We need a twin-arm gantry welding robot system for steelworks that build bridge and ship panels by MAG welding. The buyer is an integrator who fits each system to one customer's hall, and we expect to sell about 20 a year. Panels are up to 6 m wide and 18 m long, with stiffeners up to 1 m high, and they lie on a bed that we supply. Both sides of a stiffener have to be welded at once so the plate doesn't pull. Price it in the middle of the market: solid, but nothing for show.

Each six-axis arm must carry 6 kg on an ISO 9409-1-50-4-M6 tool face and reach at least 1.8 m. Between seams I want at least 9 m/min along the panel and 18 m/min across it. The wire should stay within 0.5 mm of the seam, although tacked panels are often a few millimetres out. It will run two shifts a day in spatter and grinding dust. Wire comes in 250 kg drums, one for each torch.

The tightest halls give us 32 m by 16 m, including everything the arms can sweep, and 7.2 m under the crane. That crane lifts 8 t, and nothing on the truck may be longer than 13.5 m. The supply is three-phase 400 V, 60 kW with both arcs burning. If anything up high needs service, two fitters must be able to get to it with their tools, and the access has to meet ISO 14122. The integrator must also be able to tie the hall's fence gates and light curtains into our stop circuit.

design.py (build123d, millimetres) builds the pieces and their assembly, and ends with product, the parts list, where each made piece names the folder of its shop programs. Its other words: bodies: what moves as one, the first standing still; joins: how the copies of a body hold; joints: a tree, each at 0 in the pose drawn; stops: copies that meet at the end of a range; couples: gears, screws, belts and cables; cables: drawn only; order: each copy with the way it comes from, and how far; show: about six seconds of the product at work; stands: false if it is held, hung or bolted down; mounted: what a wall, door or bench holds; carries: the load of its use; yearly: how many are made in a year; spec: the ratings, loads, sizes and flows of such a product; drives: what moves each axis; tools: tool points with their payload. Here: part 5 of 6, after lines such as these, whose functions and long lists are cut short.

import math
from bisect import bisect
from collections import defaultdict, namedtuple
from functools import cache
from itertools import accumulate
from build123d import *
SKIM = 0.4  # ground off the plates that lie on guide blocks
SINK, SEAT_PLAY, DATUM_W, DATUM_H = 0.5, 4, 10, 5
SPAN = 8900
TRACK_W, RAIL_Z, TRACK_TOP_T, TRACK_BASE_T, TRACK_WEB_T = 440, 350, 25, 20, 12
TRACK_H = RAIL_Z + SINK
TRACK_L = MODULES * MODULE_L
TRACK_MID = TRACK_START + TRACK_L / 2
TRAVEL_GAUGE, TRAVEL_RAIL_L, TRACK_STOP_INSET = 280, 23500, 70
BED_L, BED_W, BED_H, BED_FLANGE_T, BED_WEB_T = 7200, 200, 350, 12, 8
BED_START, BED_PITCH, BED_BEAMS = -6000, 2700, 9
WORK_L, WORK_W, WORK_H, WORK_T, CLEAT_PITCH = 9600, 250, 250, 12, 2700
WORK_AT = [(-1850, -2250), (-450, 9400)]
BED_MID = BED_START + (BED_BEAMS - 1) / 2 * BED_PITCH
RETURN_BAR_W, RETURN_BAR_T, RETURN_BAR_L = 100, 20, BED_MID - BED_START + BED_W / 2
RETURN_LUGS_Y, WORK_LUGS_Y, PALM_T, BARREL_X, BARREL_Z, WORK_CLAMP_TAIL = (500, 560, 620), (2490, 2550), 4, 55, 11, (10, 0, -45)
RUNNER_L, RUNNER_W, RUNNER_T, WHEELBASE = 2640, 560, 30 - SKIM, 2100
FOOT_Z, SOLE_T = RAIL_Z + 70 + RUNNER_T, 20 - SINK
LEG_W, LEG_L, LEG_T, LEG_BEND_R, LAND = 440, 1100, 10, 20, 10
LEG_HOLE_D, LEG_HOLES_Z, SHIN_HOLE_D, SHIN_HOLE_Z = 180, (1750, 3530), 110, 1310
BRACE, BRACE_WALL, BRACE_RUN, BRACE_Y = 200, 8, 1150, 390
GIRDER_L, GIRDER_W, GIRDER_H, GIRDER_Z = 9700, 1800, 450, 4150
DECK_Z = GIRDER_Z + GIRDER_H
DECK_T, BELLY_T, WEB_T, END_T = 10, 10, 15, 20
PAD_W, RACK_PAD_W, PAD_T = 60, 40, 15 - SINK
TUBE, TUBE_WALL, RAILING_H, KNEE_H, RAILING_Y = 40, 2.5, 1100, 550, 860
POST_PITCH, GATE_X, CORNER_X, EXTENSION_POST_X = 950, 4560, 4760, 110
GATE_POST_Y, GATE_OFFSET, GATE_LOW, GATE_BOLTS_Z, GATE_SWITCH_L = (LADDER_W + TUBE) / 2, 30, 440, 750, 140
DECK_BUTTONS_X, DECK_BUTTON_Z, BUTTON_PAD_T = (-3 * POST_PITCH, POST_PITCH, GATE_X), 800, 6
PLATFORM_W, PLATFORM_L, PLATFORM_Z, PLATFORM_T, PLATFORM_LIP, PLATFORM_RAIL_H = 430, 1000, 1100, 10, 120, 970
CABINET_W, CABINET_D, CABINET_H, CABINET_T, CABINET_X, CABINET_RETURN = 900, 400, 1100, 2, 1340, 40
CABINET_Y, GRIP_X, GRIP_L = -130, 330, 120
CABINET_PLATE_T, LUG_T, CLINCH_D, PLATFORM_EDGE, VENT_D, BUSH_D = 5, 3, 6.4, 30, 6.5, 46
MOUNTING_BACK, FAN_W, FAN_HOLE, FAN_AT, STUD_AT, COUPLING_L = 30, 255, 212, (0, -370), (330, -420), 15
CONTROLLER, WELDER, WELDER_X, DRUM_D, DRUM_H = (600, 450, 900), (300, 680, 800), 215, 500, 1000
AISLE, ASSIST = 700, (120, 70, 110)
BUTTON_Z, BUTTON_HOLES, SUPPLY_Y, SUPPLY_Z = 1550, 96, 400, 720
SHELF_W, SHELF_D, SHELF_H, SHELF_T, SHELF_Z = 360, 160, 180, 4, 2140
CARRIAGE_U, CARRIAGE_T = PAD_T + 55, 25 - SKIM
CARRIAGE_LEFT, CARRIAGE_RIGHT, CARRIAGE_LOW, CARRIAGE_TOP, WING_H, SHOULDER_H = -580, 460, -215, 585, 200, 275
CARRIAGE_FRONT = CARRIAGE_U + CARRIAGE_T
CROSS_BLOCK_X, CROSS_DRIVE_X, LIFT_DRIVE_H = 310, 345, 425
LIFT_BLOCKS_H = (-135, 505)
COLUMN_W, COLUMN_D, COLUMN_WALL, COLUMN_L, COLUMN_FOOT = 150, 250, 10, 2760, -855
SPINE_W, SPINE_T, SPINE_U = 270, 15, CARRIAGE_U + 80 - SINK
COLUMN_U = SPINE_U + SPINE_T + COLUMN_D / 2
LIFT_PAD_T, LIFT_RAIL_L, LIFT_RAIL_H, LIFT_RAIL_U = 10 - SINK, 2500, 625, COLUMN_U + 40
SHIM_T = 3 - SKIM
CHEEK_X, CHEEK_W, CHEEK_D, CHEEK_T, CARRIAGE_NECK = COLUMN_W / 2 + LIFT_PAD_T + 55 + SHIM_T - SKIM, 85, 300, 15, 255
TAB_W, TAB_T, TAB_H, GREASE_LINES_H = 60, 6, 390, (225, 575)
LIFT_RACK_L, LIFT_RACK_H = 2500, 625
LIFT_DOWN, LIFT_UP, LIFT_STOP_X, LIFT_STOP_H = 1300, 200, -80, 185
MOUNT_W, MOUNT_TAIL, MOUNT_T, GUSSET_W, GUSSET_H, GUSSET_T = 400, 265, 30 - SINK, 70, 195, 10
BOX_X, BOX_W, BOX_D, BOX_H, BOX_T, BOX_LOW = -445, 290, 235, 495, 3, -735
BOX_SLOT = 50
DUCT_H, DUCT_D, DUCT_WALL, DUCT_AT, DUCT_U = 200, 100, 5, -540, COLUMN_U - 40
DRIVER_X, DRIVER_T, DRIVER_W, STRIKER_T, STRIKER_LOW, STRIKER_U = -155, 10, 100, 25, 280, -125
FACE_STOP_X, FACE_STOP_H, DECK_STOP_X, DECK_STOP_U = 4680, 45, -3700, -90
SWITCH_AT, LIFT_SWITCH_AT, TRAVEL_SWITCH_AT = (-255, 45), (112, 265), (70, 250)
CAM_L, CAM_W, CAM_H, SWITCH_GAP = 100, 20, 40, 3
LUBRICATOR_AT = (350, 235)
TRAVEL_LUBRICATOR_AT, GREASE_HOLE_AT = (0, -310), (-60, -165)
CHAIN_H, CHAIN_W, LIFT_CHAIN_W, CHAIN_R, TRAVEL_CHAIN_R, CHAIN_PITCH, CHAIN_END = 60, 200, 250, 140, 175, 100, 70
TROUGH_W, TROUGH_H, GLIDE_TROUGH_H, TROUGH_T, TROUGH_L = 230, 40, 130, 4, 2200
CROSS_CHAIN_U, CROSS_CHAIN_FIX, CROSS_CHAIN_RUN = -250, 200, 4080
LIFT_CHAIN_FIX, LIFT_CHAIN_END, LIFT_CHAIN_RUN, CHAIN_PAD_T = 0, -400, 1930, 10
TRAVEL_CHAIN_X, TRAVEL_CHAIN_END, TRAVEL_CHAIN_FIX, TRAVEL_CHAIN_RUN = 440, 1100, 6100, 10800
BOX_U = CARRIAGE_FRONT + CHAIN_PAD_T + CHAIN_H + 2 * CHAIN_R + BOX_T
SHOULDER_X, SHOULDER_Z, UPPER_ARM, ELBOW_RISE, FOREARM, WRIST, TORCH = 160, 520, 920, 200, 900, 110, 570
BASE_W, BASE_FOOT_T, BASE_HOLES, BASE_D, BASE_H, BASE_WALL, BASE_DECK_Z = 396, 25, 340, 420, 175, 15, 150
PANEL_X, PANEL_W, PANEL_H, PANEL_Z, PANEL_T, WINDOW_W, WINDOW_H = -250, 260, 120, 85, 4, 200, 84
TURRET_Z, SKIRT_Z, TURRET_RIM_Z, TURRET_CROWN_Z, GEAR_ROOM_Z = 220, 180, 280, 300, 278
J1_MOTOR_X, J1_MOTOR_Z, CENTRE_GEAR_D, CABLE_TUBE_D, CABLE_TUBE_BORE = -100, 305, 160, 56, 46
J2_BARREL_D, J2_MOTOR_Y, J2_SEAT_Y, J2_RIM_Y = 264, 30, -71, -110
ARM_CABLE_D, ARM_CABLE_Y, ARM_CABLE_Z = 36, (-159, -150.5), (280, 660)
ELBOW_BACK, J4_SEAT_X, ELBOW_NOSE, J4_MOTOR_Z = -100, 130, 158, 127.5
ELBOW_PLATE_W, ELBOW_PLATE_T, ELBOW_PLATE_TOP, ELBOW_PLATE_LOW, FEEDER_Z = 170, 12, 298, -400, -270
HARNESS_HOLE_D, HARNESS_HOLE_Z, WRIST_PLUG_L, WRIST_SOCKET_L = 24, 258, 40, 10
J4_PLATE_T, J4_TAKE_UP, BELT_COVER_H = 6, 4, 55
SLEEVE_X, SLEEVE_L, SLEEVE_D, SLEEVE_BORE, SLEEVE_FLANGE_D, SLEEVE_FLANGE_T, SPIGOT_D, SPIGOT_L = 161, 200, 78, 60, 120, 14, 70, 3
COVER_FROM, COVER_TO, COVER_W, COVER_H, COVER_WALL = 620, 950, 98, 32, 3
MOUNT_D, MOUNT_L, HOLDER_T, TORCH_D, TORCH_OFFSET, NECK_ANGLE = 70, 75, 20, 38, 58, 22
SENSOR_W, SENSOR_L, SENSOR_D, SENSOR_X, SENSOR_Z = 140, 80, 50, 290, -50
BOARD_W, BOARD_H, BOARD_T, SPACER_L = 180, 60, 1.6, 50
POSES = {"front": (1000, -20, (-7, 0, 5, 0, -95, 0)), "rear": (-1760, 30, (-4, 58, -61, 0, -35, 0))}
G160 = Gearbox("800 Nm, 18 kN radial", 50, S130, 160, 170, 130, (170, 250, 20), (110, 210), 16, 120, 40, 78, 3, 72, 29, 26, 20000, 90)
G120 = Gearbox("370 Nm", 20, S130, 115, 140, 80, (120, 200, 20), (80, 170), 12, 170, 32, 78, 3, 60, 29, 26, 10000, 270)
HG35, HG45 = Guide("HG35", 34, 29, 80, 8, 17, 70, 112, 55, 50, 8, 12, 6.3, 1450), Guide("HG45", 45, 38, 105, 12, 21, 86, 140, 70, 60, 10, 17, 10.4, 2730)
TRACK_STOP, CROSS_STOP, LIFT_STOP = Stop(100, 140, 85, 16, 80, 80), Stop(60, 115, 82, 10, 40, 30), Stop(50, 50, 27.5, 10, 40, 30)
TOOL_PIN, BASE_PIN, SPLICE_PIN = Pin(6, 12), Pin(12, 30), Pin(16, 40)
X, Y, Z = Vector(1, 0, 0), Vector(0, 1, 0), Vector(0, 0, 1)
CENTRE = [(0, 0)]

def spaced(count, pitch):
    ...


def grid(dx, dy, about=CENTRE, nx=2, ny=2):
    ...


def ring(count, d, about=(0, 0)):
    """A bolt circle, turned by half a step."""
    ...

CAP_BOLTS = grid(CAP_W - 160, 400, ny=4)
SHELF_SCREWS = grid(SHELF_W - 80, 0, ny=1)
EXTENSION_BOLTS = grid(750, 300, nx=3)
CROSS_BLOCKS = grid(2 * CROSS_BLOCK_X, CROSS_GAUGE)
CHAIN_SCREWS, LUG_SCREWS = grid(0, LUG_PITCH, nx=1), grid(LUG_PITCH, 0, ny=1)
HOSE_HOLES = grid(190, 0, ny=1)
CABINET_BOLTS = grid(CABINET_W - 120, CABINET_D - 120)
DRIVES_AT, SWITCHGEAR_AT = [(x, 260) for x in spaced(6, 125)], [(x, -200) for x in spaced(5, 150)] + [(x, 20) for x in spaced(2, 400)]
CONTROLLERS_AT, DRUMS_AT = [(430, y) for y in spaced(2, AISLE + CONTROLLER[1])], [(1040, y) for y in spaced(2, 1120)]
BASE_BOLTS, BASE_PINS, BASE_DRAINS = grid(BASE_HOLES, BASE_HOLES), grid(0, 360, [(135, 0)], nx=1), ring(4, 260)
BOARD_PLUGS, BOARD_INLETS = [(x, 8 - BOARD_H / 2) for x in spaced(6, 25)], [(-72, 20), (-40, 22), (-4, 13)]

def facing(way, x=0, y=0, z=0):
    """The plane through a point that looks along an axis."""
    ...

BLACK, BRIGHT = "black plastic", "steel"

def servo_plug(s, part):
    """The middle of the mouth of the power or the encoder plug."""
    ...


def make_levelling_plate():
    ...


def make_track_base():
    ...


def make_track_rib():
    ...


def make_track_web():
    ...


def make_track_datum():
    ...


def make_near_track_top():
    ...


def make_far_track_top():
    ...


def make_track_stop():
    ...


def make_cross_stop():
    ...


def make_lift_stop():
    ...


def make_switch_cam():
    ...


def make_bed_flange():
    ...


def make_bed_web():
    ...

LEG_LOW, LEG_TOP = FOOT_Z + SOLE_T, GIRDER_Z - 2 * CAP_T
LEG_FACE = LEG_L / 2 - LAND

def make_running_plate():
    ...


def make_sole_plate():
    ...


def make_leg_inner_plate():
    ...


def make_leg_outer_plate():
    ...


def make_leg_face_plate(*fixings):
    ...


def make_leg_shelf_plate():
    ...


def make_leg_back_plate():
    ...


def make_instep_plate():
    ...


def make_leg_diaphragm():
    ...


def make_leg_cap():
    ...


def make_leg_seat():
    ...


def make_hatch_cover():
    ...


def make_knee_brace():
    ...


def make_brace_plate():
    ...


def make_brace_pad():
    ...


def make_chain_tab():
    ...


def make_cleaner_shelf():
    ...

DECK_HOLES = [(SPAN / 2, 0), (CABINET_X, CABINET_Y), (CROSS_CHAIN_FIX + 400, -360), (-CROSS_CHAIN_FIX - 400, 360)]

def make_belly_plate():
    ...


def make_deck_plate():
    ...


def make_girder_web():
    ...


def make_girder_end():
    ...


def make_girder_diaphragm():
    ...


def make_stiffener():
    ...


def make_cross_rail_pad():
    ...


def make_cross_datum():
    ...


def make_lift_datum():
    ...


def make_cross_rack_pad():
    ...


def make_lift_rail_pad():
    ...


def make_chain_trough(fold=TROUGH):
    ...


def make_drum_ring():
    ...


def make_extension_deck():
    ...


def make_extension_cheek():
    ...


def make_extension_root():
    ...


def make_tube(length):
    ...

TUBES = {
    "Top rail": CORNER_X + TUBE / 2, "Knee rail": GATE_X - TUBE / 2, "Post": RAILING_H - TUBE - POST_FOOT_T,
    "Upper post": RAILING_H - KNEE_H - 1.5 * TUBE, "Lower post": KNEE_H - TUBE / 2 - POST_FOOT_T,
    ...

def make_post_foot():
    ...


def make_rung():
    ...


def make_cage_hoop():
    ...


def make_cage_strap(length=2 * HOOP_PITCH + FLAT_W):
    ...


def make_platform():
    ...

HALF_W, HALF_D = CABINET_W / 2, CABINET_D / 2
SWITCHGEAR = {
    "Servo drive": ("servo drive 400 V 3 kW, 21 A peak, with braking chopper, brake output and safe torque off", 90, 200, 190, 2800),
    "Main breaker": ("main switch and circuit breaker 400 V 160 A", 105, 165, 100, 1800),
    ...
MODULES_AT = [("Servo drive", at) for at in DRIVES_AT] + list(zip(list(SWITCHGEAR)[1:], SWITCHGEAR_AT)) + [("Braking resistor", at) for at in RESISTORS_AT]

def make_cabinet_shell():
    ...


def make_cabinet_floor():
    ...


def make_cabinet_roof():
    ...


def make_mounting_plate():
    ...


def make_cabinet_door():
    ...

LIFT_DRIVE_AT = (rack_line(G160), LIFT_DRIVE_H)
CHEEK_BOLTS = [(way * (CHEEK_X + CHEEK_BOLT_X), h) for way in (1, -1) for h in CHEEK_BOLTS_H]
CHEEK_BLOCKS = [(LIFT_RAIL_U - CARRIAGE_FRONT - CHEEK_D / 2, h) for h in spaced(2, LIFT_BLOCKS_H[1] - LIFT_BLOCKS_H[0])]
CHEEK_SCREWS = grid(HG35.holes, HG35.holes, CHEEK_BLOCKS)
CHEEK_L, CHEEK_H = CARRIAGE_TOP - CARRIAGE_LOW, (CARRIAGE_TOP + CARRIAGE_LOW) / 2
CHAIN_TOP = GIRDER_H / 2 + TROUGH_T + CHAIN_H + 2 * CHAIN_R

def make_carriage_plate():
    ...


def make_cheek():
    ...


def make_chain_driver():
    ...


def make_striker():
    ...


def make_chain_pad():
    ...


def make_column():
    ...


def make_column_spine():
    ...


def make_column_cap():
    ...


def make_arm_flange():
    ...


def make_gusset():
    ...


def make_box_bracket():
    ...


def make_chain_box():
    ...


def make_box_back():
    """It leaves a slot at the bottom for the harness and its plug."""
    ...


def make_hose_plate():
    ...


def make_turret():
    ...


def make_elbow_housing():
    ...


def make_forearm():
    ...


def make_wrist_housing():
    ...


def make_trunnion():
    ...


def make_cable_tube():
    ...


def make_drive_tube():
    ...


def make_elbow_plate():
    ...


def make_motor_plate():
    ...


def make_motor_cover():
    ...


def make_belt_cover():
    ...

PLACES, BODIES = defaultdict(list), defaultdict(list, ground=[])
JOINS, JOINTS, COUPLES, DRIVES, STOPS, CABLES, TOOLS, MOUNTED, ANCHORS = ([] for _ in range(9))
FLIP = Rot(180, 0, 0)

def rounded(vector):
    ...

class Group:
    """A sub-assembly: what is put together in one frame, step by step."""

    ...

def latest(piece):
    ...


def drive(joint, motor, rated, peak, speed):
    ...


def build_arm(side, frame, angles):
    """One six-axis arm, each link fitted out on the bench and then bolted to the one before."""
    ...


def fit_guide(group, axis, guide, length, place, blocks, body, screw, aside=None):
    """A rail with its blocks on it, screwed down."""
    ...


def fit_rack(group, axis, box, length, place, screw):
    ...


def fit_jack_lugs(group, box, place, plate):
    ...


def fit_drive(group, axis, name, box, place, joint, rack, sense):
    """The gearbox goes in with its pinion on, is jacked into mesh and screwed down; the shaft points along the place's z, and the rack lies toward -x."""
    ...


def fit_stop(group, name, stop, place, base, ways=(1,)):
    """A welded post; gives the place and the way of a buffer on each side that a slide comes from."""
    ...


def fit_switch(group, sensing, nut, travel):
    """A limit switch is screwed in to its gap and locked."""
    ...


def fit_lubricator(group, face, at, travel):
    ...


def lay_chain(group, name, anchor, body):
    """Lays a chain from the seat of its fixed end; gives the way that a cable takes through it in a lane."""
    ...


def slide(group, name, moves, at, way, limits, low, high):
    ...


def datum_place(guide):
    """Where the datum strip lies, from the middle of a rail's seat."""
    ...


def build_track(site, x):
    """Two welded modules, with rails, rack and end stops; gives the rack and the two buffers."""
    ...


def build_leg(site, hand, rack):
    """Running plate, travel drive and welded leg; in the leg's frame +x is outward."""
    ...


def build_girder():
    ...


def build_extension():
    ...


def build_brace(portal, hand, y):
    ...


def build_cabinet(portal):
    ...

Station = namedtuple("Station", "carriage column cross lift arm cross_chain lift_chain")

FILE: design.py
def build_station(portal, side, cross_rack, buffers):
    """Carriage, column, chains and arm on one face of the girder."""
    x, lift, angles = POSES[side]
    carriage = Group(f"{side} carriage", f"{side} carriage", FACES[side] * Pos(x))
    column = Group(f"{side} column", f"{side} column", carriage.frame * Pos(0, lift))

    foot = facing(Y, 0, COLUMN_FOOT, COLUMN_U)
    mount = Plane((0, COLUMN_FOOT - MOUNT_T, COLUMN_U), x_dir=Z, z_dir=-Y)
    back = Plane((0, 0, SPINE_U), x_dir=Y, z_dir=-Z).location
    tube = column.put("Column", foot)
    spine = column.put("Column spine", Pos(0, 0, SPINE_U), -Z, 30, weld=tube)
    flange = column.put("Arm flange", mount.offset(-MOUNT_T), -Y, 30, weld=[tube, spine])
    column.put("Column cap", foot.offset(COLUMN_L), Y, 30, weld=tube)
    flanks = [Plane((way * COLUMN_W / 2, LIFT_RAIL_H, LIFT_RAIL_U), x_dir=Y, z_dir=X * way) for way in (1, -1)]
    for way, flank in zip((1, -1), flanks):
        column.put("Lift rail pad", flank, X * way, 150, weld=tube)
        column.put_all("Gusset", [Plane((way * COLUMN_W / 2, COLUMN_FOOT, COLUMN_U + u - way * GUSSET_T / 2), x_dir=X * way, z_dir=Z * way) for u in (-20, 95)], X * way, 150, weld=[tube, flange])
    column.put("Lift datum", flanks[-1].offset(LIFT_PAD_T).location * datum_place(HG35), -X, 150, weld=latest("Lift rail pad"))
    reach = LIFT_STOP.w + LIFT_STOP.length
    catches = column.put_all("Lift stop", [back * Pos(LIFT_STOP_H + h, LIFT_STOP_X) for h in (reach + LIFT_DOWN, -reach - LIFT_UP)], -Z, 150, weld=spine)
    column.put_all("Switch cam", [back * Pos(LIFT_SWITCH_AT[1] + h, LIFT_SWITCH_AT[0]) for h in (LIFT_DOWN, -LIFT_UP)], -Z, 150, weld=spine)
    bracket = column.put("Box bracket", facing(-X, -COLUMN_W / 2, DUCT_AT, DUCT_U), -X, 150, weld=tube)
    box = column.put("Chain box", facing(Y, BOX_X, BOX_LOW, BOX_U), -X, 30, weld=bracket)
    column.put("Box back", facing(-Z, BOX_X, BOX_LOW + (BOX_H + BOX_SLOT) / 2, BOX_U - BOX_D), -Z, 150, weld=box)
    outlet = facing(-Y, BOX_X, BOX_LOW, BOX_U - BOX_D / 2).location
    plate = column.put("Hose plate", outlet, -Y, 200, weld=box)
    column.put_all("Hose grommet", [outlet * Pos(*at) * FLIP for at in HOSE_HOLES], Y, 600, press=plate)
    for way, flank in zip((1, -1), flanks):
        fit_guide(column, "Lift", HG35, LIFT_RAIL_L, flank.offset(LIFT_PAD_T).location, [h - lift - LIFT_RAIL_H for h in LIFT_BLOCKS_H], carriage.body, 25, lambda a, b: (0, 200 * way))
    lift_rack = fit_rack(column, "Lift", G160, LIFT_RACK_L, back * Pos(LIFT_RACK_H, 0, -SINK), 30)

    plate = carriage.put("Carriage plate", Pos(0, 0, CARRIAGE_U))
    overhead = facing(Y, DRIVER_X, CHAIN_TOP, CROSS_CHAIN_U)
    striker = carriage.put("Striker", facing(X, DRIVER_X - STRIKER_T / 2, (CHAIN_TOP + STRIKER_LOW) / 2, (CARRIAGE_U + STRIKER_U) / 2), -Z, 30, weld=plate)
    carriage.put("Chain driver", overhead, -Z, 30, weld=[plate, striker])
    lift_seat, cross_seat = Pos(*LIFT_DRIVE_AT, CARRIAGE_U), Pos(CROSS_DRIVE_X, 0, CARRIAGE_FRONT) * FLIP * Rot(0, 0, -90)
    fit_jack_lugs(carriage, G160, lift_seat, plate)
    fit_jack_lugs(carriage, G120, cross_seat, plate)
    seats = fit_stop(carriage, "Lift stop", LIFT_STOP, Pos(LIFT_STOP_X, LIFT_STOP_H, CARRIAGE_FRONT) * Rot(0, 0, 90), plate, (1, -1))
    pads = [carriage.put("Slide buffer", place, way, 25) for place, way in seats]
    right, left = (Plane((way * CHEEK_X, CHEEK_H, CARRIAGE_FRONT + CHEEK_D / 2), x_dir=Z, z_dir=Y * way) for way in (1, -1))
    carriage.put("Cheek", right, Z, 320)
    wing = Group(f"{side} cheek", carriage.body, carriage.frame)
    cheek = wing.put("Cheek", left)
    wing.put("Cheek tab", Pos(-CHEEK_X - CHEEK_W - TAB_W / 2, TAB_H, CARRIAGE_FRONT + CHEEK_D - CHEEK_T), -X, 30, weld=cheek)
    carriage.add(wing, Z, 320)
    carriage.screws(12, 40, facing(-Z, z=CARRIAGE_U), [(a, -b) for a, b in CHEEK_BOLTS])
    fit_switch(carriage, Pos(*SWITCH_AT, CAM_H + SWITCH_GAP), facing(Z, *SWITCH_AT, CARRIAGE_FRONT), 320)
    fit_switch(carriage, Pos(*LIFT_SWITCH_AT, SPINE_U - CAM_H - SWITCH_GAP) * FLIP, facing(-Z, *LIFT_SWITCH_AT, CARRIAGE_U), 450)
    view = portal.within(carriage.frame, carriage.body)
    view.add(carriage, Z, 500)
    front = Plane.XY.offset(CARRIAGE_FRONT)
    view.screws(HG35.block_m, 35, front, grid(HG35.holes, HG35.holes, CROSS_BLOCKS))
    fit_lubricator(view, front, LUBRICATOR_AT, 400)
    view.add(column, Z, 500)
    for way in (1, -1):
        web = Plane((way * CHEEK_X, CHEEK_H, CARRIAGE_FRONT + CHEEK_D / 2), x_dir=Z, z_dir=X * way)
        view.put_all("Block shim", [web.location * Pos(*at, SKIM - SHIM_T) for at in CHEEK_BLOCKS], Z, 200)
        view.screws(HG35.block_m, 25, web, CHEEK_SCREWS, CHEEK_T, aside=lambda a, b: (400, 0), deep=CHEEK_W - 17)
    hoist = fit_drive(view, "Lift", f"{side} lift", G160, lift_seat, f"{side} lift", lift_rack, -1)
    cross = fit_drive(view, "Cross", f"{side} cross", G120, cross_seat, f"{side} cross", cross_rack, 1)
    slide(portal.within(carriage.frame), f"{side} cross", carriage.body, (0, 0, PAD_T), X, [end - x for end in CROSS], (striker, buffers[2]), (plate, buffers[1]))
    slide(carriage, f"{side} lift", column.body, (0, CHEEK_H, LIFT_RAIL_U), Y, (-LIFT_DOWN - lift, LIFT_UP - lift), (catches[0], pads[0]), (catches[1], pads[1]))

    drive(f"{side} cross", cross, 3800, 11000, 333)
    drive(f"{side} lift", hoist, 8000, 15000, 167)

    deck, hung = portal.within(DECKS[side]), portal.within(column.frame, column.body)
    cross_chain = lay_chain(deck, f"{side.title()} cross", facing(-Y, CROSS_CHAIN_FIX, CHAIN_Y, TROUGH_T), carriage.body)
    deck.screws(6, 20, facing(Z, CROSS_CHAIN_FIX, CHAIN_Y, TROUGH_T), CHAIN_SCREWS, 6, deep=CHAIN_H)
    view.screws(6, 20, overhead, CHAIN_SCREWS, DRIVER_T)
    anchor = Pos(BOX_X, LIFT_CHAIN_FIX, CARRIAGE_FRONT)
    view.put("Chain pad", anchor, Z, 100)
    lift_chain = lay_chain(view, f"{side.title()} lift", Plane(anchor.position + Z * CHAIN_PAD_T, x_dir=-Y, z_dir=-X), column.body)
    view.screws(6, 30, anchor, LUG_SCREWS, CHAIN_PAD_T + 6, deep=CHAIN_H)
    hung.screws(6, 12, Pos(BOX_X, LIFT_CHAIN_END, BOX_U), LUG_SCREWS)

    arm = build_arm(side, column.frame * mount.location, angles)
    hung.put_all("Base dowel", [mount.location * Pos(*at, -BASE_PIN.length / 2) for at in BASE_PINS], -Y, 40, press=flange)
    hung.add(arm.base, -Y, 300)
    hung.screws(16, 50, mount, BASE_BOLTS, BASE_FOOT_T, aside=lambda a, b: (0, b))
    return Station(carriage, column, cross, hoist, arm, cross_chain, lift_chain)


TURNS = {"front": Location(), "rear": Rot(0, 0, 180)}
FACES = {side: turn * facing(-Y, 0, -GIRDER_W / 2, GIRDER_Z + GIRDER_H / 2).location for side, turn in TURNS.items()}
DECKS = {side: turn * Pos(0, 0, DECK_Z) for side, turn in TURNS.items()}
CHAIN_Y = -GIRDER_W / 2 - CROSS_CHAIN_U
GATEWAY = Pos(-CORNER_X, 0, DECK_Z)
BUTTON_PADS = [facing(-Y, x, RAILING_Y - TUBE / 2, DECK_Z + DECK_BUTTON_Z) for x in DECK_BUTTONS_X]
CABINET_AT = Pos(CABINET_X, CABINET_Y, DECK_Z + CABINET_PLATE_T)
MOUNTING = Plane((0, MOUNTING_BACK - HALF_D, CABINET_H / 2), x_dir=-X, z_dir=Y)
DOOR = MOUNTING.offset(CABINET_D - MOUNTING_BACK)
# The slides' ranges run from buffer to buffer; the limit switches stop each slide 50 short of either end.
TRAVEL = [TRACK_MID + way * (TRACK_L / 2 - TRACK_STOP_INSET - TRACK_STOP.w / 2 - TRACK_STOP.length - RUNNER_L / 2) for way in (-1, 1)]
CROSS = (DECK_STOP_X + CROSS_STOP.w / 2 + CROSS_STOP.length - DRIVER_X + STRIKER_T / 2, FACE_STOP_X - CROSS_STOP.w / 2 - CROSS_STOP.length - CARRIAGE_RIGHT)
FLOOR_CHAIN_X = SPAN / 2 + TRAVEL_CHAIN_X
RETURN_BAR_X = (BED_L + RETURN_BAR_W) / 2
RETURN_LUGS = [Pos(RETURN_BAR_X, BED_MID + y, RETURN_BAR_T) for y in RETURN_LUGS_Y]
# each work lead's lug and clamp
WORK_LEADS = [(Pos(RETURN_BAR_X, BED_MID + way * y, RETURN_BAR_T) * Rot(0, 0, 180), Pos(x + WORK_W / 2, BED_MID + way * y, BED_H))
              for way, (x, _) in zip((-1, 1), WORK_AT) for y in WORK_LUGS_Y]


def build_site():
    site = Group("site", "ground")
    tracks = [build_track(site, x) for x in spaced(2, SPAN)]
    tops = []
    for y in (BED_START + k * BED_PITCH for k in range(BED_BEAMS)):
        beam = Group(f"bed beam {y}", "ground", Pos(0, y))
        MOUNTED.append(beam.put("Bed flange"))
        web = beam.put("Bed web", facing(-Y, 0, BED_WEB_T / 2, BED_H / 2), Z, 30, weld=MOUNTED[-1])
        tops.append((y, beam.put("Bed flange", Pos(0, 0, BED_H - BED_FLANGE_T), Z, 30, weld=web)))
        site.add(beam, Z, 600)
    soles = MOUNTED[-BED_BEAMS:]
    far = site.put("Return bar", Pos(RETURN_BAR_X, BED_MID), Z, 600, weld=soles[BED_BEAMS // 2:])
    site.put("Return bar", Pos(RETURN_BAR_X, BED_MID) * Rot(0, 0, 180), Z, 600, weld=[far, *soles[:BED_BEAMS // 2 + 1]])
    for lug in RETURN_LUGS + [lug for lug, _ in WORK_LEADS]:
        site.put("Cable lug", lug, Z, 600)
        site.screws(12, 20, lug, CENTRE, PALM_T, "Hex bolt")

    plates, motors = zip(*(build_leg(site, hand, rack) for hand, (rack, _) in zip((-1, 1), tracks)))
    slide(site, "travel", "portal", (SPAN / 2, 0, RAIL_Z), Y, TRAVEL, *((plates[1], buffer) for buffer in tracks[1][1]))
    for motor in motors:
        drive("travel", motor, 16000, 32000, 167)
    portal = site.within(Location(), "portal")
    girder, fittings = build_girder()
    portal.add(girder, Z, 300)
    portal.screws(20, 55, facing(-Z, z=LEG_TOP), [(x + a, b) for x in spaced(2, SPAN) for a, b in CAP_BOLTS], kind="Hex bolt")
    for hand in (-1, 1):
        for y in spaced(2, 2 * BRACE_Y):
            build_brace(portal, hand, y)
    portal.add(build_extension(), X, 400)
    wing = portal.within(Pos(GIRDER_L / 2, 0, DECK_Z))
    wing.screws(16, 40, facing(X, z=-GIRDER_H / 2), EXTENSION_BOLTS, END_T, "Hex bolt")
    wing.put_all("Robot controller", [Pos(x, y) * Rot(0, 0, 180 * (y < 0)) for x, y in CONTROLLERS_AT], Z, 1200)  # both face the aisle
    wing.screws(10, 16, Plane.XY, grid(0, CONTROLLER[1] + 30, CONTROLLERS_AT, nx=1), 6)
    wing.put_all("Wire drum", [Pos(*at) for at in DRUMS_AT], Z, 1200, rests="Extension deck-1")
    wing.put_all("Wire assist", [Pos(*at, DRUM_H) for at in DRUMS_AT], Z, 200)
    tray = portal.within(Pos((SPAN + LEG_W) / 2 + WELDER_X, 0, PLATFORM_Z))
    tray.step([tray.copy("Welding source")], path=tray.path(Z * 1100, X * 1500))
    tray.screws(10, 16, Plane.XY, grid(0, WELDER[1] + 30, nx=1), 6)
    for turn in TURNS.values():  # a cleaning station for each arm
        shin = portal.within(turn * Pos(SPAN / 2, -LEG_FACE, SHELF_Z))
        shin.put("Cleaner shelf", Plane((SHELF_W / 2, 0, 0), x_dir=-Y, z_dir=-X), -Y, 900)
        shin.screws(8, 12, facing(-Y, z=SHELF_H - 20), SHELF_SCREWS, SHELF_T)
        shin.put("Torch cleaner", Pos(0, -SHELF_D / 2, SHELF_T), Z, 300)
        shin.screws(8, 16, facing(-Z, y=-SHELF_D / 2), grid(200, 0, ny=1))
    build_cabinet(portal)
    stations = {side: build_station(portal, side, *fittings[side]) for side in POSES}

    for k in range(5):
        MOUNTED.append(site.put("Glide trough", Plane((FLOOR_CHAIN_X, TRAVEL_CHAIN_FIX - CHAIN_END + k * TROUGH_L, 0), x_dir=-X, z_dir=Y), Z, 600))
    MOUNTED.extend(site.put_all("Chain support", [Pos(FLOOR_CHAIN_X, TRAVEL_CHAIN_FIX - 2700 - k * 1800) for k in range(5)], X, 1500))
    chain = lay_chain(site, "Travel", Plane((FLOOR_CHAIN_X, TRAVEL_CHAIN_FIX, TROUGH_T), x_dir=-Y, z_dir=-X), "portal")
    ANCHORS.extend(site.put_all("Floor screw", [Pos(FLOOR_CHAIN_X + x, TRAVEL_CHAIN_FIX, TROUGH_T + 6) for x, _ in LUG_SCREWS], Z, 130))
    portal.screws(6, 16, facing(Z, FLOOR_CHAIN_X, TRAVEL_CHAIN_END, FOOT_Z - RUNNER_T), LUG_SCREWS)
    for (x, y), leads in zip(WORK_AT, (WORK_LEADS[:2], WORK_LEADS[2:])):
        work = site.put("Workpiece", Pos(x, y, BED_H), Z, 400, rests=[top for at, top in tops if abs(at - y) < WORK_L / 2])
        site.put_all("Work clamp", [clamp for _, clamp in leads], X, 100, clamp=work)
    return site, portal, motors, chain, stations


SITE, PORTAL, TRAVEL_MOTORS, TRAVEL_CHAIN, STATIONS = build_site()


# ---------------------------------------------------------------- cables and hoses

Lead = namedtuple("Lead", "name d")
GANTRY_LEADS = (Lead("power", 12), Lead("encoder", 8))
ARM_LEADS = [(Lead("power", power), Lead("encoder", encoder)) for power, encoder in ((9, 6), (9, 6), (7, 5), (6, 5), (4, 4), (4, 4))]
HOSE_D, SLEEVING_D, CONDUIT_D, SUPPLY_D, RETURN_D, GAS_D, SAFETY_D, SIGNAL_D = 38, 34, 14, 15, 18, 12, 8, 6
# In the chains the welding hose's lines lie singly, so that none bends tighter than 7.5 diameters: current, control, water out and back, gas.
# diameter, lane and height in the chain, place in the hose
HOSE_LINES = [(18, 41, 0, (-9, 0)), (12, 58, 0, (11, -3)), (8, 70, 6, (0, 13)), (8, 70, -6, (0, -13)), (8, 81, 0, (10, 9))]
HARNESS_LINES = [(16, -5, -10), (12, 10, 10)]  # an arm's power and signal cable: diameter, lane, place in the socket
BREAKER, CONTACTOR, POWER_SUPPLY, PLC, EARTH, BRANCHES, AXES, *RESISTORS = range(len(DRIVES_AT), len(MODULES_AT))
# The arm's leads as they hang behind turret, upper arm and elbow; their loops are long enough for all of J2 and J3
ARM_LOOPS = {
    "front": ([(-100, -80, 640)], [(-390, -130, 230), (-330, -150, 355), (-180, -140, 325)], [(-220, -120, -190), (-325, -90, -70)]),
    "rear": ([(5, -80, 720)], [(-345, -130, 125), (-290, -150, 250), (-165, -140, 295)], [(-370, -120, -55), (-490, -100, 25), (-430, -60, 125)]),
}

# The J6 motor's plugs are angled, and its leads reach them along the motor
WRIST_LEADS = {"power": [(-2, -56, 3, Y), (-7, -32, 6), (-1, -10, 21), (18, -5, 26), (36, -15, 20), (39, -22, 4), (27, -20, -13), (12, -17, -17, -X)],
               "encoder": [(2, -56, -2, Y), (-1, -37, -6), (-13, -22, -13), (-28.5, -15.5, -15.5, Y / 5 - X)]}
DUCT_Z = GIRDER_Z + GIRDER_H / 2
# the free loops: how many points hang from the column, then all points as they lie
LOOPS = {
    "front": {"hose": (2, [(410, -1250, 2820), (380, -1280, 2430), (440, -1300, 2090), (610, -1320, 1900), (760, -1320, 1990)]),
              "conduit": (2, [(800, -1130, 3160), (960, -860, 2640), (1040, -720, 2230), (1080, -860, 2040), (1090, -1000, 2230), (1080, -1130, 2520)]),
              "torch": (0, [(1140, -1800, 2350), (1280, -2080, 2200), (1320, -2270, 2060), (1270, -2380, 1950)])},
    "rear": {"hose": (2, [(2170, 1300, 2720), (2170, 1450, 2180), (2150, 1580, 1890), (2060, 1720, 1760), (1950, 1850, 1920), (1920, 1960, 2350), (1900, 2060, 2680)]),
             "conduit": (2, [(2150, 1330, 2720), (2120, 1480, 2200), (2120, 1750, 1840), (2020, 2050, 1710), (1880, 2300, 1830), (1860, 2400, 2150), (1870, 2380, 2700), (1790, 2290, 3080)]),
             "torch": (0, [(1900, 2380, 2760), (2090, 2450, 2640), (2220, 2580, 2480), (2120, 2750, 2370), (1900, 2880, 2230)])},
}


def cable(d, *stretches, finish="black rubber"):
    """A cable through stretches of points; where a point has no heading, its neighbours give it one."""
    points = [point for stretch in stretches for point in stretch]
    ways = [(b[1] - a[1]).normalized() for a, b in zip(points, points[1:])]
    headings = [rounded((a + b).normalized()) for a, b in zip(ways[:1] + ways, ways + ways[-1:])]
    CABLES.append({"d": d, "finish": finish, "through": [[body, rounded(at), given or heading] for (body, at, given), heading in zip(points, headings)]})


def backward(stretch):
    return [(body, at, heading and rounded(-Vector(heading))) for body, at, heading in reversed(stretch)]


def plug(motor, lead):
    return [motor.group.at(*servo_plug(motor.servo, lead.name), -Y)]


def from_cabinet(module, lane, row=-1):
    """From a socket in the cabinet, in a module's lower (-1), middle or upper row, down through the deck."""
    name, (x, y) = MODULES_AT[module]
    w, h, d = SWITCHGEAR[name][1:4]
    panel, y = PORTAL.within(CABINET_AT * MOUNTING.location), y + (h / 2 - 20) * row
    return [panel.at(x + lane / 3, y, CABINET_PLATE_T + d - 8, Z), panel.at(x + lane / 3, y - 110, 255 + lane / 3),
            PORTAL.at(CABINET_X + 4 * module - 35, CABINET_Y + 0.8 * lane, DECK_Z, -Z)]


def down_leg(hand, lane, z):
    """On along the girder and down inside a leg."""
    x = hand * SPAN / 2
    return PORTAL.along((CABINET_X + hand * 220, lane, DUCT_Z, X * hand), (x - hand * 230, lane, DUCT_Z, X * hand), (x, lane, GIRDER_Z, -Z), (x, lane, z, -Z))


def to_chain(side, lane):
    """On along the girder and up through the deck beside a chain's fixed end."""
    deck, hand = PORTAL.within(DECKS[side]), 1 if side == "front" else -1
    x, y = DECK_HOLES[2]
    return [PORTAL.at(CABINET_X - 220, lane, DUCT_Z, -X), PORTAL.at(hand * x + 330, hand * (y + 80) + lane / 2, DUCT_Z, -X),
            deck.at(x + lane / 2, y, -DECK_T, Z), deck.at(x + lane / 2, y - 120, 110, -Y)]


def wire_arm(side, arm):
    """Power leads from the socket, and encoder and brake leads from the board, through the hollow links to each motor."""
    for k, (y, z) in enumerate(BOARD_INLETS):
        top = PANEL_X + SPACER_L + BOARD_T
        cable(5, arm.base.along((PANEL_X - PANEL_T, 12 * k - 36, PANEL_Z - 8, X), (top - 20, y, PANEL_Z - 42),
                                (top + 25, y, PANEL_Z - 40), (top + 36, y, PANEL_Z), (top + 6, y, PANEL_Z + z, -X)))
    for k, (motor, leads) in enumerate(zip(arm.motors, ARM_LEADS)):
        for j, lead in enumerate(leads):
            a, b = ring(12, 29)[2 * k + j]
            start = arm.base.at(PANEL_X - PANEL_T, 18 * k - 45, PANEL_Z + 8, X) if j == 0 else arm.base.at(PANEL_X + SPACER_L + BOARD_T, BOARD_PLUGS[k][0], PANEL_Z + BOARD_PLUGS[k][1], X)
            # a loop round the base lets panel and board come out by 300, still plugged, for a change of the cell
            loop = [(-90, 70 + a, 70 + b), (30, 135 + a, 45 + b, X), (140 + a, 20, 35 + b, -Y), (70, -80 - a, 40 + b, -X)]
            way = [start, *arm.base.along(*[(-200, 18 * k - 45, 128, X)][j:], *loop, (a, b, BASE_DECK_Z - 10, Z)), arm.turret.at(a, b, TURRET_CROWN_Z, Z)]
            behind = -servo_plug(motor.servo, lead.name).Z
            if k == 0:
                way += arm.turret.along((-10, 110, J1_MOTOR_Z + behind - 10, Y), (-55, 150, J1_MOTOR_Z + behind, -X))
            elif k == 1:
                way += arm.turret.along((0, J2_MOTOR_Y + behind - 20, SHOULDER_Z - 60))
            else:
                a, b = ring(8, 20)[2 * k + j - 4]
                neck, shoulder, elbow = ([(x + a, y + b, z - a) for x, y, z in points] for points in ARM_LOOPS[side])
                way += arm.turret.along((a - 3, b - 30, 540, Z), *neck)
                low, high = ARM_CABLE_Z
                way += arm.upper.along(*shoulder, (a - 60, a - 118, low + b), (a, -154, low + b, -Y), (a, -172, low + b, -Y),
                                       (a, b - 215, low + 60, Z), (a, b - 210, high - 60, Z), (a, -164, high - b, Y), (a, -146, high - b, Y), (a - 50, a / 2 - 115, high + 20 - b, Z / 2 - X))
                way += arm.elbow.along(*elbow)
                if k == 2:
                    way += arm.elbow.along((-190, behind - 60, -10), (-120, behind + 4, 0, X), (-85, behind + 2, 0, X))
                elif k == 3:
                    way += arm.elbow.along((-260, b - 40, 180), (-140, 8 * j - 4, HARNESS_HOLE_Z, X), (-98, 8 * j - 4, HARNESS_HOLE_Z, X), (ELBOW_BACK + J4_PLATE_T + behind, 66, 170, -Z))
                else:
                    a, b = ring(4, 7)[2 * k + j - 8]
                    cover = ELBOW_BACK - ELBOW_PLATE_T - BELT_COVER_H + COVER_WALL
                    cable(lead.d, way, arm.elbow.along((a - 290, b, 160), (cover - WRIST_PLUG_L, a, ELBOW_RISE + b, X)))
                    way = arm.elbow.along((cover + WRIST_SOCKET_L, a, ELBOW_RISE + b, X), (ELBOW_BACK, a, ELBOW_RISE + b, X))
                    way += arm.fore.along((SLEEVE_X + 30, a, b, X), (580, a, b, X))
                    if k == 5:
                        way += arm.fore.along((660, -36, b), (700, -56, b), (745, -74, b, X), (775, -76, b + 25, X), (810, -76, b - 20, X), (850, -76, b + 15, X), (880, -76, b, X))
            cable(lead.d, way, arm.wrist.along(*WRIST_LEADS[lead.name]) if k == 5 else plug(motor, lead))


def wire_station(number, side, station):
    carriage, column, arm, deck = station.carriage, station.column, station.arm, PORTAL.within(DECKS[side])
    mouth = CHAIN_TOP - CHAIN_H / 2
    for j, lead in enumerate(GANTRY_LEADS):
        lane = -20 - 12 * j
        cable(lead.d, from_cabinet(2 + 2 * number, lane, 2 * j - 1), to_chain(side, lane), station.cross_chain(lane),
              carriage.along((180, mouth + 20, -170), (300, 480, 60), (350, 380, 260)), plug(station.cross, lead))
        lane = -44 - 12 * j
        cable(lead.d, from_cabinet(3 + 2 * number, lane, 2 * j - 1), to_chain(side, lane), station.cross_chain(lane),
              carriage.along((-75, mouth - 45, CROSS_CHAIN_U + lane + 20, -Y)), plug(station.lift, lead))
    cable(SIGNAL_D, from_cabinet(PLC, -50), to_chain(side, -70), station.cross_chain(-70),
          carriage.along((-60, 620, -200), (-200, 650, 40), (-255, 540, 160, -Y), (-255, 120, 190, -Y), (*SWITCH_AT, CAM_H + SWITCH_GAP + 85, -Z)))
    cable(SIGNAL_D, from_cabinet(PLC, -58), to_chain(side, -80), station.cross_chain(-80),
          carriage.along((150, mouth - 20, -340), (170, 330, -200), (*LIFT_SWITCH_AT, SPINE_U - CAM_H - SWITCH_GAP - 85, Z)))

    pump = carriage.within(Pos(*LUBRICATOR_AT, CARRIAGE_FRONT))
    cable(SIGNAL_D, from_cabinet(PLC, -42), to_chain(side, -63), station.cross_chain(-63),
          carriage.along((180, mouth + 35, -190), (330, 490, 50)), pump.along((90, 90, 40, -Y), (45, 15, 40, -X)))
    # grease lines to the two meshes, and across the column to the far lift blocks
    edge, front = CHEEK_X + CHEEK_W + 15, COLUMN_U + COLUMN_D / 2 + 10
    for h, block_h, up in zip(GREASE_LINES_H, LIFT_BLOCKS_H, (-15, 0)):
        across = carriage.along((edge, h, front - 60, Z), (edge - 50, h, front, -X), (50 - edge, h, front, -X), (-edge, h, front - 40, -Z))
        cable(8, pump.along((-45, up, 70, -X)), across, carriage.along((-CHEEK_X - 50, block_h + 45, LIFT_RAIL_U, -Y), (-CHEEK_X - CHEEK_T, block_h, LIFT_RAIL_U, X)), finish=BLACK)
    cable(SIGNAL_D, pump.along((25, -30, 40, -Y), (118, -110, 40), (124, -190, 15, -Y)), carriage.along((CARRIAGE_RIGHT + 10, -15, 55, -Z), (CROSS_DRIVE_X + 40, -27, 30, -X)), finish=BLACK)
    cable(SIGNAL_D, pump.along((-45, 15, 30, -X), (-75, 200, 20, Y)), carriage.along((200, CARRIAGE_TOP + 20, 125, -X), (90, 540, 130, -Y), (17, LIFT_DRIVE_H + 40, 135, -Y)), finish=BLACK)

    def through_chains(lane, rise=0):
        """From the cross chain over the carriage, down between cheek and lift chain."""
        x, u = rise - 293, 205 - lane
        over = carriage.along((-10 - 0.6 * lane, 600 + rise, 0.4 * lane - 140, Z), (-180 - lane / 2, 640 + rise, 100 - lane), (x, 520, u, -Y), (x, -70, u, -Y),
                              ((x + BOX_X - lane) / 2, -160 - lane / 2, (u + CARRIAGE_FRONT + CHAIN_PAD_T + CHAIN_H / 2) / 2, -X))
        return station.cross_chain(lane, rise) + over + station.lift_chain(lane, rise)

    def free(name):
        fixed, points = LOOPS[side][name]
        return [(column.body if k < fixed else arm.elbow.body, Vector(point), None) for k, point in enumerate(points)]

    def outlet(k, a=0, b=0):
        return [column.at(BOX_X + HOSE_HOLES[k][0] + a, BOX_LOW, BOX_U - BOX_D / 2 + b, -Y)]

    wing, (x, y), drum = PORTAL.within(Pos(GIRDER_L / 2, 0, DECK_Z)), CONTROLLERS_AT[number], DRUMS_AT[number]
    lane, socket = math.copysign(480, y), x - CONTROLLER[0] / 2
    turn = lambda z: deck.along((CROSS_CHAIN_FIX + 700, -480, z, X * (2 * number - 1)), *[(CROSS_CHAIN_FIX + 850, -580, z, -Y)][:number])
    hand = 2 * number - 1
    for d, module, row, aside, z in ((16, BRANCHES, -1, 25, 40), (SAFETY_D, CONTACTOR, 0, 0, 70), (SIGNAL_D, PLC, -1, -20, 90)):
        cable(d, from_cabinet(module, 20 * number + 15, row), down_leg(1, 20 * number + 15, 0)[:2], PORTAL.along((SPAN / 2 + aside, 30 * hand, DECK_Z, Z)),
              wing.along((aside - 350, 220 * hand, 60), (socket, 400 * hand, z, X)))
    for d, track, across in HARNESS_LINES:
        down = column.along((BOX_X + across, -640, 370), (across - 410, BOX_LOW + BOX_SLOT / 2, BOX_U - BOX_D, -Z), (across - 150, -740, across - 20), (across - 40, -880, -110))
        cable(d, wing.along((socket, lane + across, 150, -X), (-200, lane, 18 + across, -X)), turn(18 + across), through_chains(track),
              down, arm.base.along((PANEL_X - PANEL_T - 28, -across, PANEL_Z, X)))
    rise = wing.along((*drum, DRUM_H + ASSIST[2], Z), (drum[0] - 300, drum[1], DRUM_H + 400, -X), (-100, lane, 650), (-700, lane, 42, -X))
    cable(SIGNAL_D, wing.along((x + CONTROLLER[0] / 2, drum[1], CONTROLLER[2] - 30, X), (drum[0] - ASSIST[0] / 2, drum[1], DRUM_H + 50, X)))
    cable(CONDUIT_D, rise, turn(42), through_chains(24), outlet(1))
    cable(SLEEVING_D, outlet(1), free("conduit"), arm.elbow.along((-35, 0, FEEDER_Z - 160, Z)))
    y, z = 44 * number - 22, LEG_HOLES_Z[0]
    *below, (body, at, heading) = to_chain(side, 68)
    cable(HOSE_D, PORTAL.along(((SPAN + LEG_W - WELDER[0]) / 2 + WELDER_X, y, z + 30, -X)), backward(down_leg(1, y - 30, z + 330)), below, [(body, at, heading)])
    for d, track, height, (a, b) in HOSE_LINES:
        cable(d, [(body, at + Vector(a, 0, b), heading)], through_chains(track, height), outlet(0, a, b))
    cable(HOSE_D, outlet(0), free("hose"), arm.elbow.along((-35, 100, FEEDER_Z + 70 - 70 * number, -Y)))
    cable(SLEEVING_D, arm.elbow.along((30, 130 * number - 65, FEEDER_Z - 90, X)), free("torch"),
          arm.tool.along((WRIST - 30, 260 * number - 130, TORCH_OFFSET + 60), (WRIST + MOUNT_L - 25, 0, TORCH_OFFSET, X - Z * 0.6)))
    beside = arm.elbow.along((30, -60, FEEDER_Z + 120, X), (200, -90, 120)) + arm.fore.along((600, -110, 0), (930, -190, 150))
    cable(8, beside, arm.tool.along((150, -110, -60), (SENSOR_X - SENSOR_L / 2, -45, SENSOR_Z - SENSOR_D / 2, X)))
    cable(SIGNAL_D, arm.tool.along((SENSOR_X - SENSOR_L / 2, 50, SENSOR_Z - SENSOR_D / 2, -X), (170, 70, -30), (WRIST + 25, MOUNT_D / 2, 0, -Y)))
    cable(12, arm.elbow.along((-35, -40, FEEDER_Z - 160, -Z), (-35, -90, FEEDER_Z - 240, -Y), (-35, -135, FEEDER_Z - 150, Z), (-35, -100, FEEDER_Z - 60, Y)))


def wire_portal():
    x, y = SPAN / 2, TRAVEL_CHAIN_FIX

    def from_hall(d, lane, rise=0):
        """Through the travel chain and into the right foot."""
        floor = SITE.along(*[(FLOOR_CHAIN_X + out, y - 350 - lane, d / 2 + rise, -X) for out in (900, 250)])
        return floor + TRAVEL_CHAIN(lane, rise) + PORTAL.along((FLOOR_CHAIN_X - lane, 650, 620 + rise), (x + LEG_W / 2, SUPPLY_Y + lane + 36, SUPPLY_Z + rise, -X))

    def at_welder(across, up):
        return PORTAL.along((x + (LEG_W - WELDER[0]) / 2 + WELDER_X, across, LEG_HOLES_Z[0] + up, X))

    def to_cleaner(up):
        wall, z = x + LEG_W / 2, LEG_HOLES_Z[0] + up
        return PORTAL.along((wall, -65, z, X), (wall + 28, -120, z + 50, Z - Y), (wall + 20, -LEG_FACE - 40, SHELF_Z + 80 + up), (x + 140, -LEG_FACE - SHELF_D / 2, SHELF_Z + 80 + up, -X))

    def to_rear_cleaner(up):
        back = PORTAL.within(Pos(-x, LEG_FACE))
        return back.along((up - 10, -LEG_T, SHIN_HOLE_Z, Y), (up - 110, 40, SHIN_HOLE_Z + 150), (up - 200, 60, SHELF_Z - 40, Z), (-140, SHELF_D / 2, SHELF_Z + 80 - up, X))

    for lane in spaced(4, SUPPLY_D + 1):
        cable(SUPPLY_D, from_hall(SUPPLY_D, lane - 20), backward(down_leg(1, lane + 30, 1100)), backward(from_cabinet(BREAKER, 2 * lane)))
    cable(SAFETY_D, from_hall(SAFETY_D, -68, GAS_D), backward(down_leg(1, -22, 1100)), backward(from_cabinet(CONTACTOR, 75, 0)))  # the cell's guards
    cable(GAS_D, from_hall(GAS_D, -61), PORTAL.along((x + 60, 55, 1300, Z)), at_welder(55, -30))
    cable(GAS_D, from_hall(GAS_D, -76), PORTAL.along((x + 60, -65, 1300, Z)), to_cleaner(-20))
    cable(8, backward(to_cleaner(20)), backward(down_leg(1, -60, LEG_HOLES_Z[0] + 320)[1:]), down_leg(-1, -60, 1700)[1:], to_rear_cleaner(-20))  # air
    for lug, clamp in WORK_LEADS:
        lug, clamp = SITE.within(lug), SITE.within(clamp)
        cable(RETURN_D, lug.along((BARREL_X, 0, BARREL_Z, X), (300, 0, RETURN_D / 2 - RETURN_BAR_T, X)), clamp.along((300, 0, RETURN_D / 2 - BED_H, -X), (*WORK_CLAMP_TAIL, Z)))
    for lug, lane in zip(RETURN_LUGS, (72, 52, 32)):
        floor = SITE.within(lug).along((BARREL_X, 0, BARREL_Z, X), *[(x + out - RETURN_BAR_X, 0, RETURN_D / 2 - RETURN_BAR_T, X) for out in (-300, 300)])
        cable(RETURN_D, floor, TRAVEL_CHAIN(lane), PORTAL.within(Pos(FLOOR_CHAIN_X - lane)).along((0, 850, 600), (50, 660, 1150), (50, WELDER[1] / 2, PLATFORM_Z + 200, -Y)))
    cable(28, from_cabinet(BRANCHES, -10), down_leg(1, 16, LEG_HOLES_Z[0] + 270), at_welder(0, -30))
    cable(SIGNAL_D, from_cabinet(PLC, -20), down_leg(1, -30, LEG_HOLES_Z[0] + 270), at_welder(-35, -30))
    cable(SAFETY_D, from_cabinet(CONTACTOR, -20, 0), down_leg(1, -45, LEG_HOLES_Z[0] + 270), at_welder(-48, -30))
    for k, (hand, motor) in enumerate(zip((-1, 1), TRAVEL_MOTORS)):
        for j, lead in enumerate(GANTRY_LEADS):
            cable(lead.d, from_cabinet(k, -14 * j, 2 * j - 1), down_leg(hand, -14 * j, 1400), PORTAL.along((hand * x, -230, 950, -Z)), plug(motor, lead))
        cable(SIGNAL_D, from_cabinet(PLC, 10 * k), down_leg(hand, 30, 1400), PORTAL.along((hand * x + TRAVEL_SWITCH_AT[0], TRAVEL_SWITCH_AT[1], 1000, -Z),
              (hand * x + TRAVEL_SWITCH_AT[0], TRAVEL_SWITCH_AT[1], TRACK_H + CAM_H + SWITCH_GAP + 85, -Z)))
        pump, (a, b) = PORTAL.within(Pos(hand * x, 0, FOOT_Z)), TRAVEL_LUBRICATOR_AT
        cable(SIGNAL_D, from_cabinet(PLC, 20 + 20 * k), down_leg(hand, -40, 1400), pump.along((a + 100, b, 300, -Z), (a + 45, b, 40, -X)))
        cable(SIGNAL_D, pump.along((a - 45, b + 15, 40, -X), (a - 80, b + 90, 50, Y), (*GREASE_HOLE_AT, 0, -Z), (*GREASE_HOLE_AT, -RUNNER_T, -Z),
                                   (-55, -140, -50, Y), (-42, -30, -54, Y)), finish=BLACK)
        cable(SAFETY_D, from_cabinet(CONTACTOR, -40 - 10 * k, 0), down_leg(hand, 70, 1600),
              PORTAL.along((hand * x, LEG_FACE - LEG_T, SHIN_HOLE_Z, Y), (hand * x + 25, LEG_FACE + 35, BUTTON_Z - 36, Z)))
    cable(8, from_cabinet(PLC, 30, 1), down_leg(1, -70, LEG_HOLES_Z[0] + 300), to_cleaner(0))
    cable(8, from_cabinet(PLC, 60, 1), down_leg(-1, -70, 1700), to_rear_cleaner(0))

    # The deck's stop buttons and the gate switch lie in series, along the rear knee rail.
    rail = PORTAL.within(Pos(0, RAILING_Y - TUBE / 2 - SAFETY_D, DECK_Z + KNEE_H + TUBE))

    def from_button(at, way):
        return rail.along((at + 15 * way, -25, DECK_BUTTON_Z - 36 - KNEE_H - TUBE, -Z), (at + 150 * way, 0, 0, X * way))

    first, *_, last = DECK_BUTTONS_X
    foot = PORTAL.along((x - 40, 40, DECK_Z, Z), (x - 40, 150, DECK_Z + 60, Y), (last, RAILING_Y - 200, DECK_Z + 60, Y), (last + 15, RAILING_Y - TUBE, DECK_Z + 250, Z))
    cable(SAFETY_D, from_cabinet(CONTACTOR, -65, 0), down_leg(1, 60, 0)[:2], foot, backward(from_button(last, 1)[:1]))
    for a, b in zip(DECK_BUTTONS_X, DECK_BUTTONS_X[1:]):
        cable(SAFETY_D, from_button(a, 1), backward(from_button(b, -1)))
    end = PORTAL.within(GATEWAY * Pos(TUBE / 2 + 13, 0, KNEE_H + TUBE))
    cable(SAFETY_D, from_button(first, -1), rail.along((150 - CORNER_X, 0, 0, -X)),
          end.along((0, RAILING_Y - 150, 0, -Y), (0, GATE_POST_Y + 100, 0, -Y), (0, GATE_POST_Y, GATE_BOLTS_Z - GATE_SWITCH_L / 2 - KNEE_H - TUBE, Z)))


def wire_cabinet():
    panel, door = (PORTAL.within(CABINET_AT * face.location) for face in (MOUNTING, DOOR))

    def terminal(module, row, aside):
        name, (x, y) = MODULES_AT[module]
        w, h, d = SWITCHGEAR[name][1:4]
        return Vector(x + aside, y + row * (h / 2 - 20), CABINET_PLATE_T + d - 8)

    def bridge(d, a, b, finish="grey plastic"):
        middle = (a + b) / 2
        cable(d, panel.along((*a, Z), (middle.X, middle.Y, max(a.Z, b.Z, 150) + 40 + 2 * d), (*b, -Z)), finish=finish)

    bridge(24, terminal(BREAKER, 1, 0), terminal(BRANCHES, 0, -110))
    bridge(16, terminal(BRANCHES, -1, 110), terminal(CONTACTOR, 1, -35))
    bridge(16, terminal(CONTACTOR, 1, 25), terminal(AXES, -1, -120))
    bridge(8, terminal(BRANCHES, -1, 70), terminal(POWER_SUPPLY, 1, -20))
    bridge(SIGNAL_D, terminal(POWER_SUPPLY, 1, 20), terminal(PLC, 1, -40))
    bridge(SIGNAL_D, terminal(POWER_SUPPLY, 0, -20), terminal(CONTACTOR, 0, 42))
    for k, (x, _) in enumerate(DRIVES_AT):
        bridge(10, terminal(AXES, 1, 0.4 * x), terminal(k, -1, 22))
        bridge(SIGNAL_D, terminal(k, 1, 28), terminal(k + 1, 1, -28) if k + 1 < len(DRIVES_AT) else terminal(PLC, 1, 40))  # fieldbus
        bridge(SIGNAL_D, terminal(k - 1, 0, 10) if k else terminal(POWER_SUPPLY, 0, 20), terminal(k, 0, -28), "red plastic")  # 24 V for logic and brake
        bridge(SIGNAL_D, terminal(k - 1, 0, 28) if k else terminal(CONTACTOR, 0, -40), terminal(k, 0, -10), "yellow plastic")  # safe torque off
    for number, resistor in enumerate(RESISTORS):
        bridge(10, terminal(3 + 2 * number, 1, 8), terminal(resistor, 0, 0))
    cable(SIGNAL_D, panel.along((*terminal(POWER_SUPPLY, -1, 0), Z), (0, -190, 230)), door.along((FAN_AT[0], FAN_AT[1] + FAN_HOLE / 2 - 1, -40, -Y)), finish="grey plastic")
    # earth: from the supply's core, to the door, and to the portal
    bridge(10, terminal(BREAKER, -1, -25), terminal(EARTH, -1, -12), "green plastic")
    cable(SIGNAL_D, panel.along((*terminal(EARTH, -1, 12), Z), (380, -150, 230)),
          door.along((STUD_AT[0], STUD_AT[1] + 60, -25), (STUD_AT[0], STUD_AT[1] + 5, -5, -Y)), finish="green plastic")
    (x, y), floor = CABINET_BOLTS[1], PORTAL.within(CABINET_AT)
    cable(10, panel.along((*terminal(EARTH, -1, 0), Z)), floor.along((x, y - 9, 6, Y)), finish="green plastic")


wire_portal()
wire_cabinet()
for number, (side, station) in enumerate(STATIONS.items()):
    wire_station(number, side, station)
    wire_arm(side, station.arm)


def copies(name, piece):
    return [place * piece for place in PLACES[name]]


if __name__ == "__main__":
    assembly = Compound(children=[
        *copies("Track base", make_track_base()),  # Track base
        *copies("Levelling plate", make_levelling_plate()),  # Levelling plate
        *copies("Track rib", make_track_rib()),  # Track rib
        *copies("Track web", make_track_web()),  # Track web
        *copies("Near track top", make_near_track_top()),  # Near track top
        *copies("Switch cam", make_switch_cam()),  # Switch cam
        *copies("Track stop", make_track_stop()),  # Track stop
        *copies("Far track top", make_far_track_top()),  # Far track top
        *copies("Track datum", make_track_datum()),  # Track datum
        *copies("Bed flange", make_bed_flange()),  # Bed flange
        *copies("Bed web", make_bed_web()),  # Bed web
        *copies("Running plate", make_running_plate()),  # Running plate
        *copies("Leg inner plate", make_leg_inner_plate()),  # Leg inner plate
        *copies("Leg diaphragm", make_leg_diaphragm()),  # Leg diaphragm
        *copies("Leg face plate", make_leg_face_plate()),  # Leg face plate
        *copies("Leg back plate", make_leg_back_plate()),  # Leg back plate
        *copies("Instep plate", make_instep_plate()),  # Instep plate
        *copies("Leg outer plate", make_leg_outer_plate()),  # Leg outer plate
        *copies("Sole plate", make_sole_plate()),  # Sole plate
        *copies("Leg cap", make_leg_cap()),  # Leg cap
        *copies("Brace pad", make_brace_pad()),  # Brace pad
        *copies("Post foot", make_post_foot()),  # Post foot
        *copies("Ladder bracket", make_tube(TUBES["Ladder bracket"])),  # Ladder bracket
        *copies("Ladder stile", make_tube(TUBES["Ladder stile"])),  # Ladder stile
        *copies("Rung", make_rung()),  # Rung
        *copies("Cage hoop", make_cage_hoop()),  # Cage hoop
        *copies("Cage strap", make_cage_strap()),  # Cage strap
        *copies("Hatch cover", make_hatch_cover()),  # Hatch cover
        *copies("Chain tab", make_chain_tab()),  # Chain tab
        *copies("Leg shelf plate", make_leg_shelf_plate()),  # Leg shelf plate
        *copies("Platform", make_platform()),  # Platform
        *copies("Platform post", make_tube(TUBES["Platform post"])),  # Platform post
        *copies("Platform side rail", make_tube(TUBES["Platform side rail"])),  # Platform side rail
        *copies("Platform end rail", make_tube(TUBES["Platform end rail"])),  # Platform end rail
        *copies("Belly plate", make_belly_plate()),  # Belly plate
        *copies("Stiffener", make_stiffener()),  # Stiffener
        *copies("Girder diaphragm", make_girder_diaphragm()),  # Girder diaphragm
        *copies("Girder web", make_girder_web()),  # Girder web
        *copies("Girder end", make_girder_end()),  # Girder end
        *copies("Deck plate", make_deck_plate()),  # Deck plate
        *copies("Leg seat", make_leg_seat()),  # Leg seat
        *copies("Cross rail pad", make_cross_rail_pad()),  # Cross rail pad
        *copies("Cross rack pad", make_cross_rack_pad()),  # Cross rack pad
        *copies("Cross datum", make_cross_datum()),  # Cross datum
        *copies("Cross stop", make_cross_stop()),  # Cross stop
        *copies("Chain trough", make_chain_trough()),  # Chain trough
        *copies("Post", make_tube(TUBES["Post"])),  # Post
        *copies("Lower post", make_tube(TUBES["Lower post"])),  # Lower post
        *copies("Knee rail", make_tube(TUBES["Knee rail"])),  # Knee rail
        *copies("Railing stay", make_tube(TUBES["Railing stay"])),  # Railing stay
        *copies("Upper post", make_tube(TUBES["Upper post"])),  # Upper post
        *copies("Top rail", make_tube(TUBES["Top rail"])),  # Top rail
        *copies("Knee brace", make_knee_brace()),  # Knee brace
        *copies("Brace plate", make_brace_plate()),  # Brace plate
        *copies("Extension root", make_extension_root()),  # Extension root
        *copies("Extension cheek", make_extension_cheek()),  # Extension cheek
        *copies("Extension deck", make_extension_deck()),  # Extension deck
        *copies("Drum ring", make_drum_ring()),  # Drum ring
        *copies("Extension knee rail", make_tube(TUBES["Extension knee rail"])),  # Extension knee rail
        *copies("Extension top rail", make_tube(TUBES["Extension top rail"])),  # Extension top rail
        *copies("End rail", make_tube(TUBES["End rail"])),  # End rail
        *copies("Cleaner shelf", make_cleaner_shelf()),  # Cleaner shelf
        *copies("Cabinet floor", make_cabinet_floor()),  # Cabinet floor
        *copies("Cabinet shell", make_cabinet_shell()),  # Cabinet shell
        *copies("Mounting plate", make_mounting_plate()),  # Mounting plate
        *copies("Cabinet roof", make_cabinet_roof()),  # Cabinet roof
        *copies("Cabinet door", make_cabinet_door()),  # Cabinet door
        *copies("Column", make_column()),  # Column
        *copies("Column spine", make_column_spine()),  # Column spine
        *copies("Arm flange", make_arm_flange()),  # Arm flange
        *copies("Column cap", make_column_cap()),  # Column cap
        *copies("Lift rail pad", make_lift_rail_pad()),  # Lift rail pad
        *copies("Lift datum", make_lift_datum()),  # Lift datum
        *copies("Gusset", make_gusset()),  # Gusset
        *copies("Lift stop", make_lift_stop()),  # Lift stop
        *copies("Box bracket", make_box_bracket()),  # Box bracket
        *copies("Chain box", make_chain_box()),  # Chain box
        *copies("Box back", make_box_back()),  # Box back
        *copies("Hose plate", make_hose_plate()),  # Hose plate
        *copies("Carriage plate", make_carriage_plate()),  # Carriage plate
        *copies("Striker", make_striker()),  # Striker
        *copies("Chain driver", make_chain_driver()),  # Chain driver
        *copies("Cheek", make_cheek()),  # Cheek
        *copies("Chain pad", make_chain_pad()),  # Chain pad
        *copies("Turret", make_turret()),  # Turret
        *copies("Cable tube", make_cable_tube()),  # Cable tube
        *copies("Elbow housing", make_elbow_housing()),  # Elbow housing
        *copies("Motor cover", make_motor_cover()),  # Motor cover
        *copies("Drive tube", make_drive_tube()),  # Drive tube
        *copies("Elbow plate", make_elbow_plate()),  # Elbow plate
        *copies("Belt cover", make_belt_cover()),  # Belt cover
        *copies("Forearm", make_forearm()),  # Forearm
        *copies("Wrist housing", make_wrist_housing()),  # Wrist housing
        *copies("Trunnion", make_trunnion()),  # Trunnion
        *copies("Motor plate", make_motor_plate()),  # Motor plate
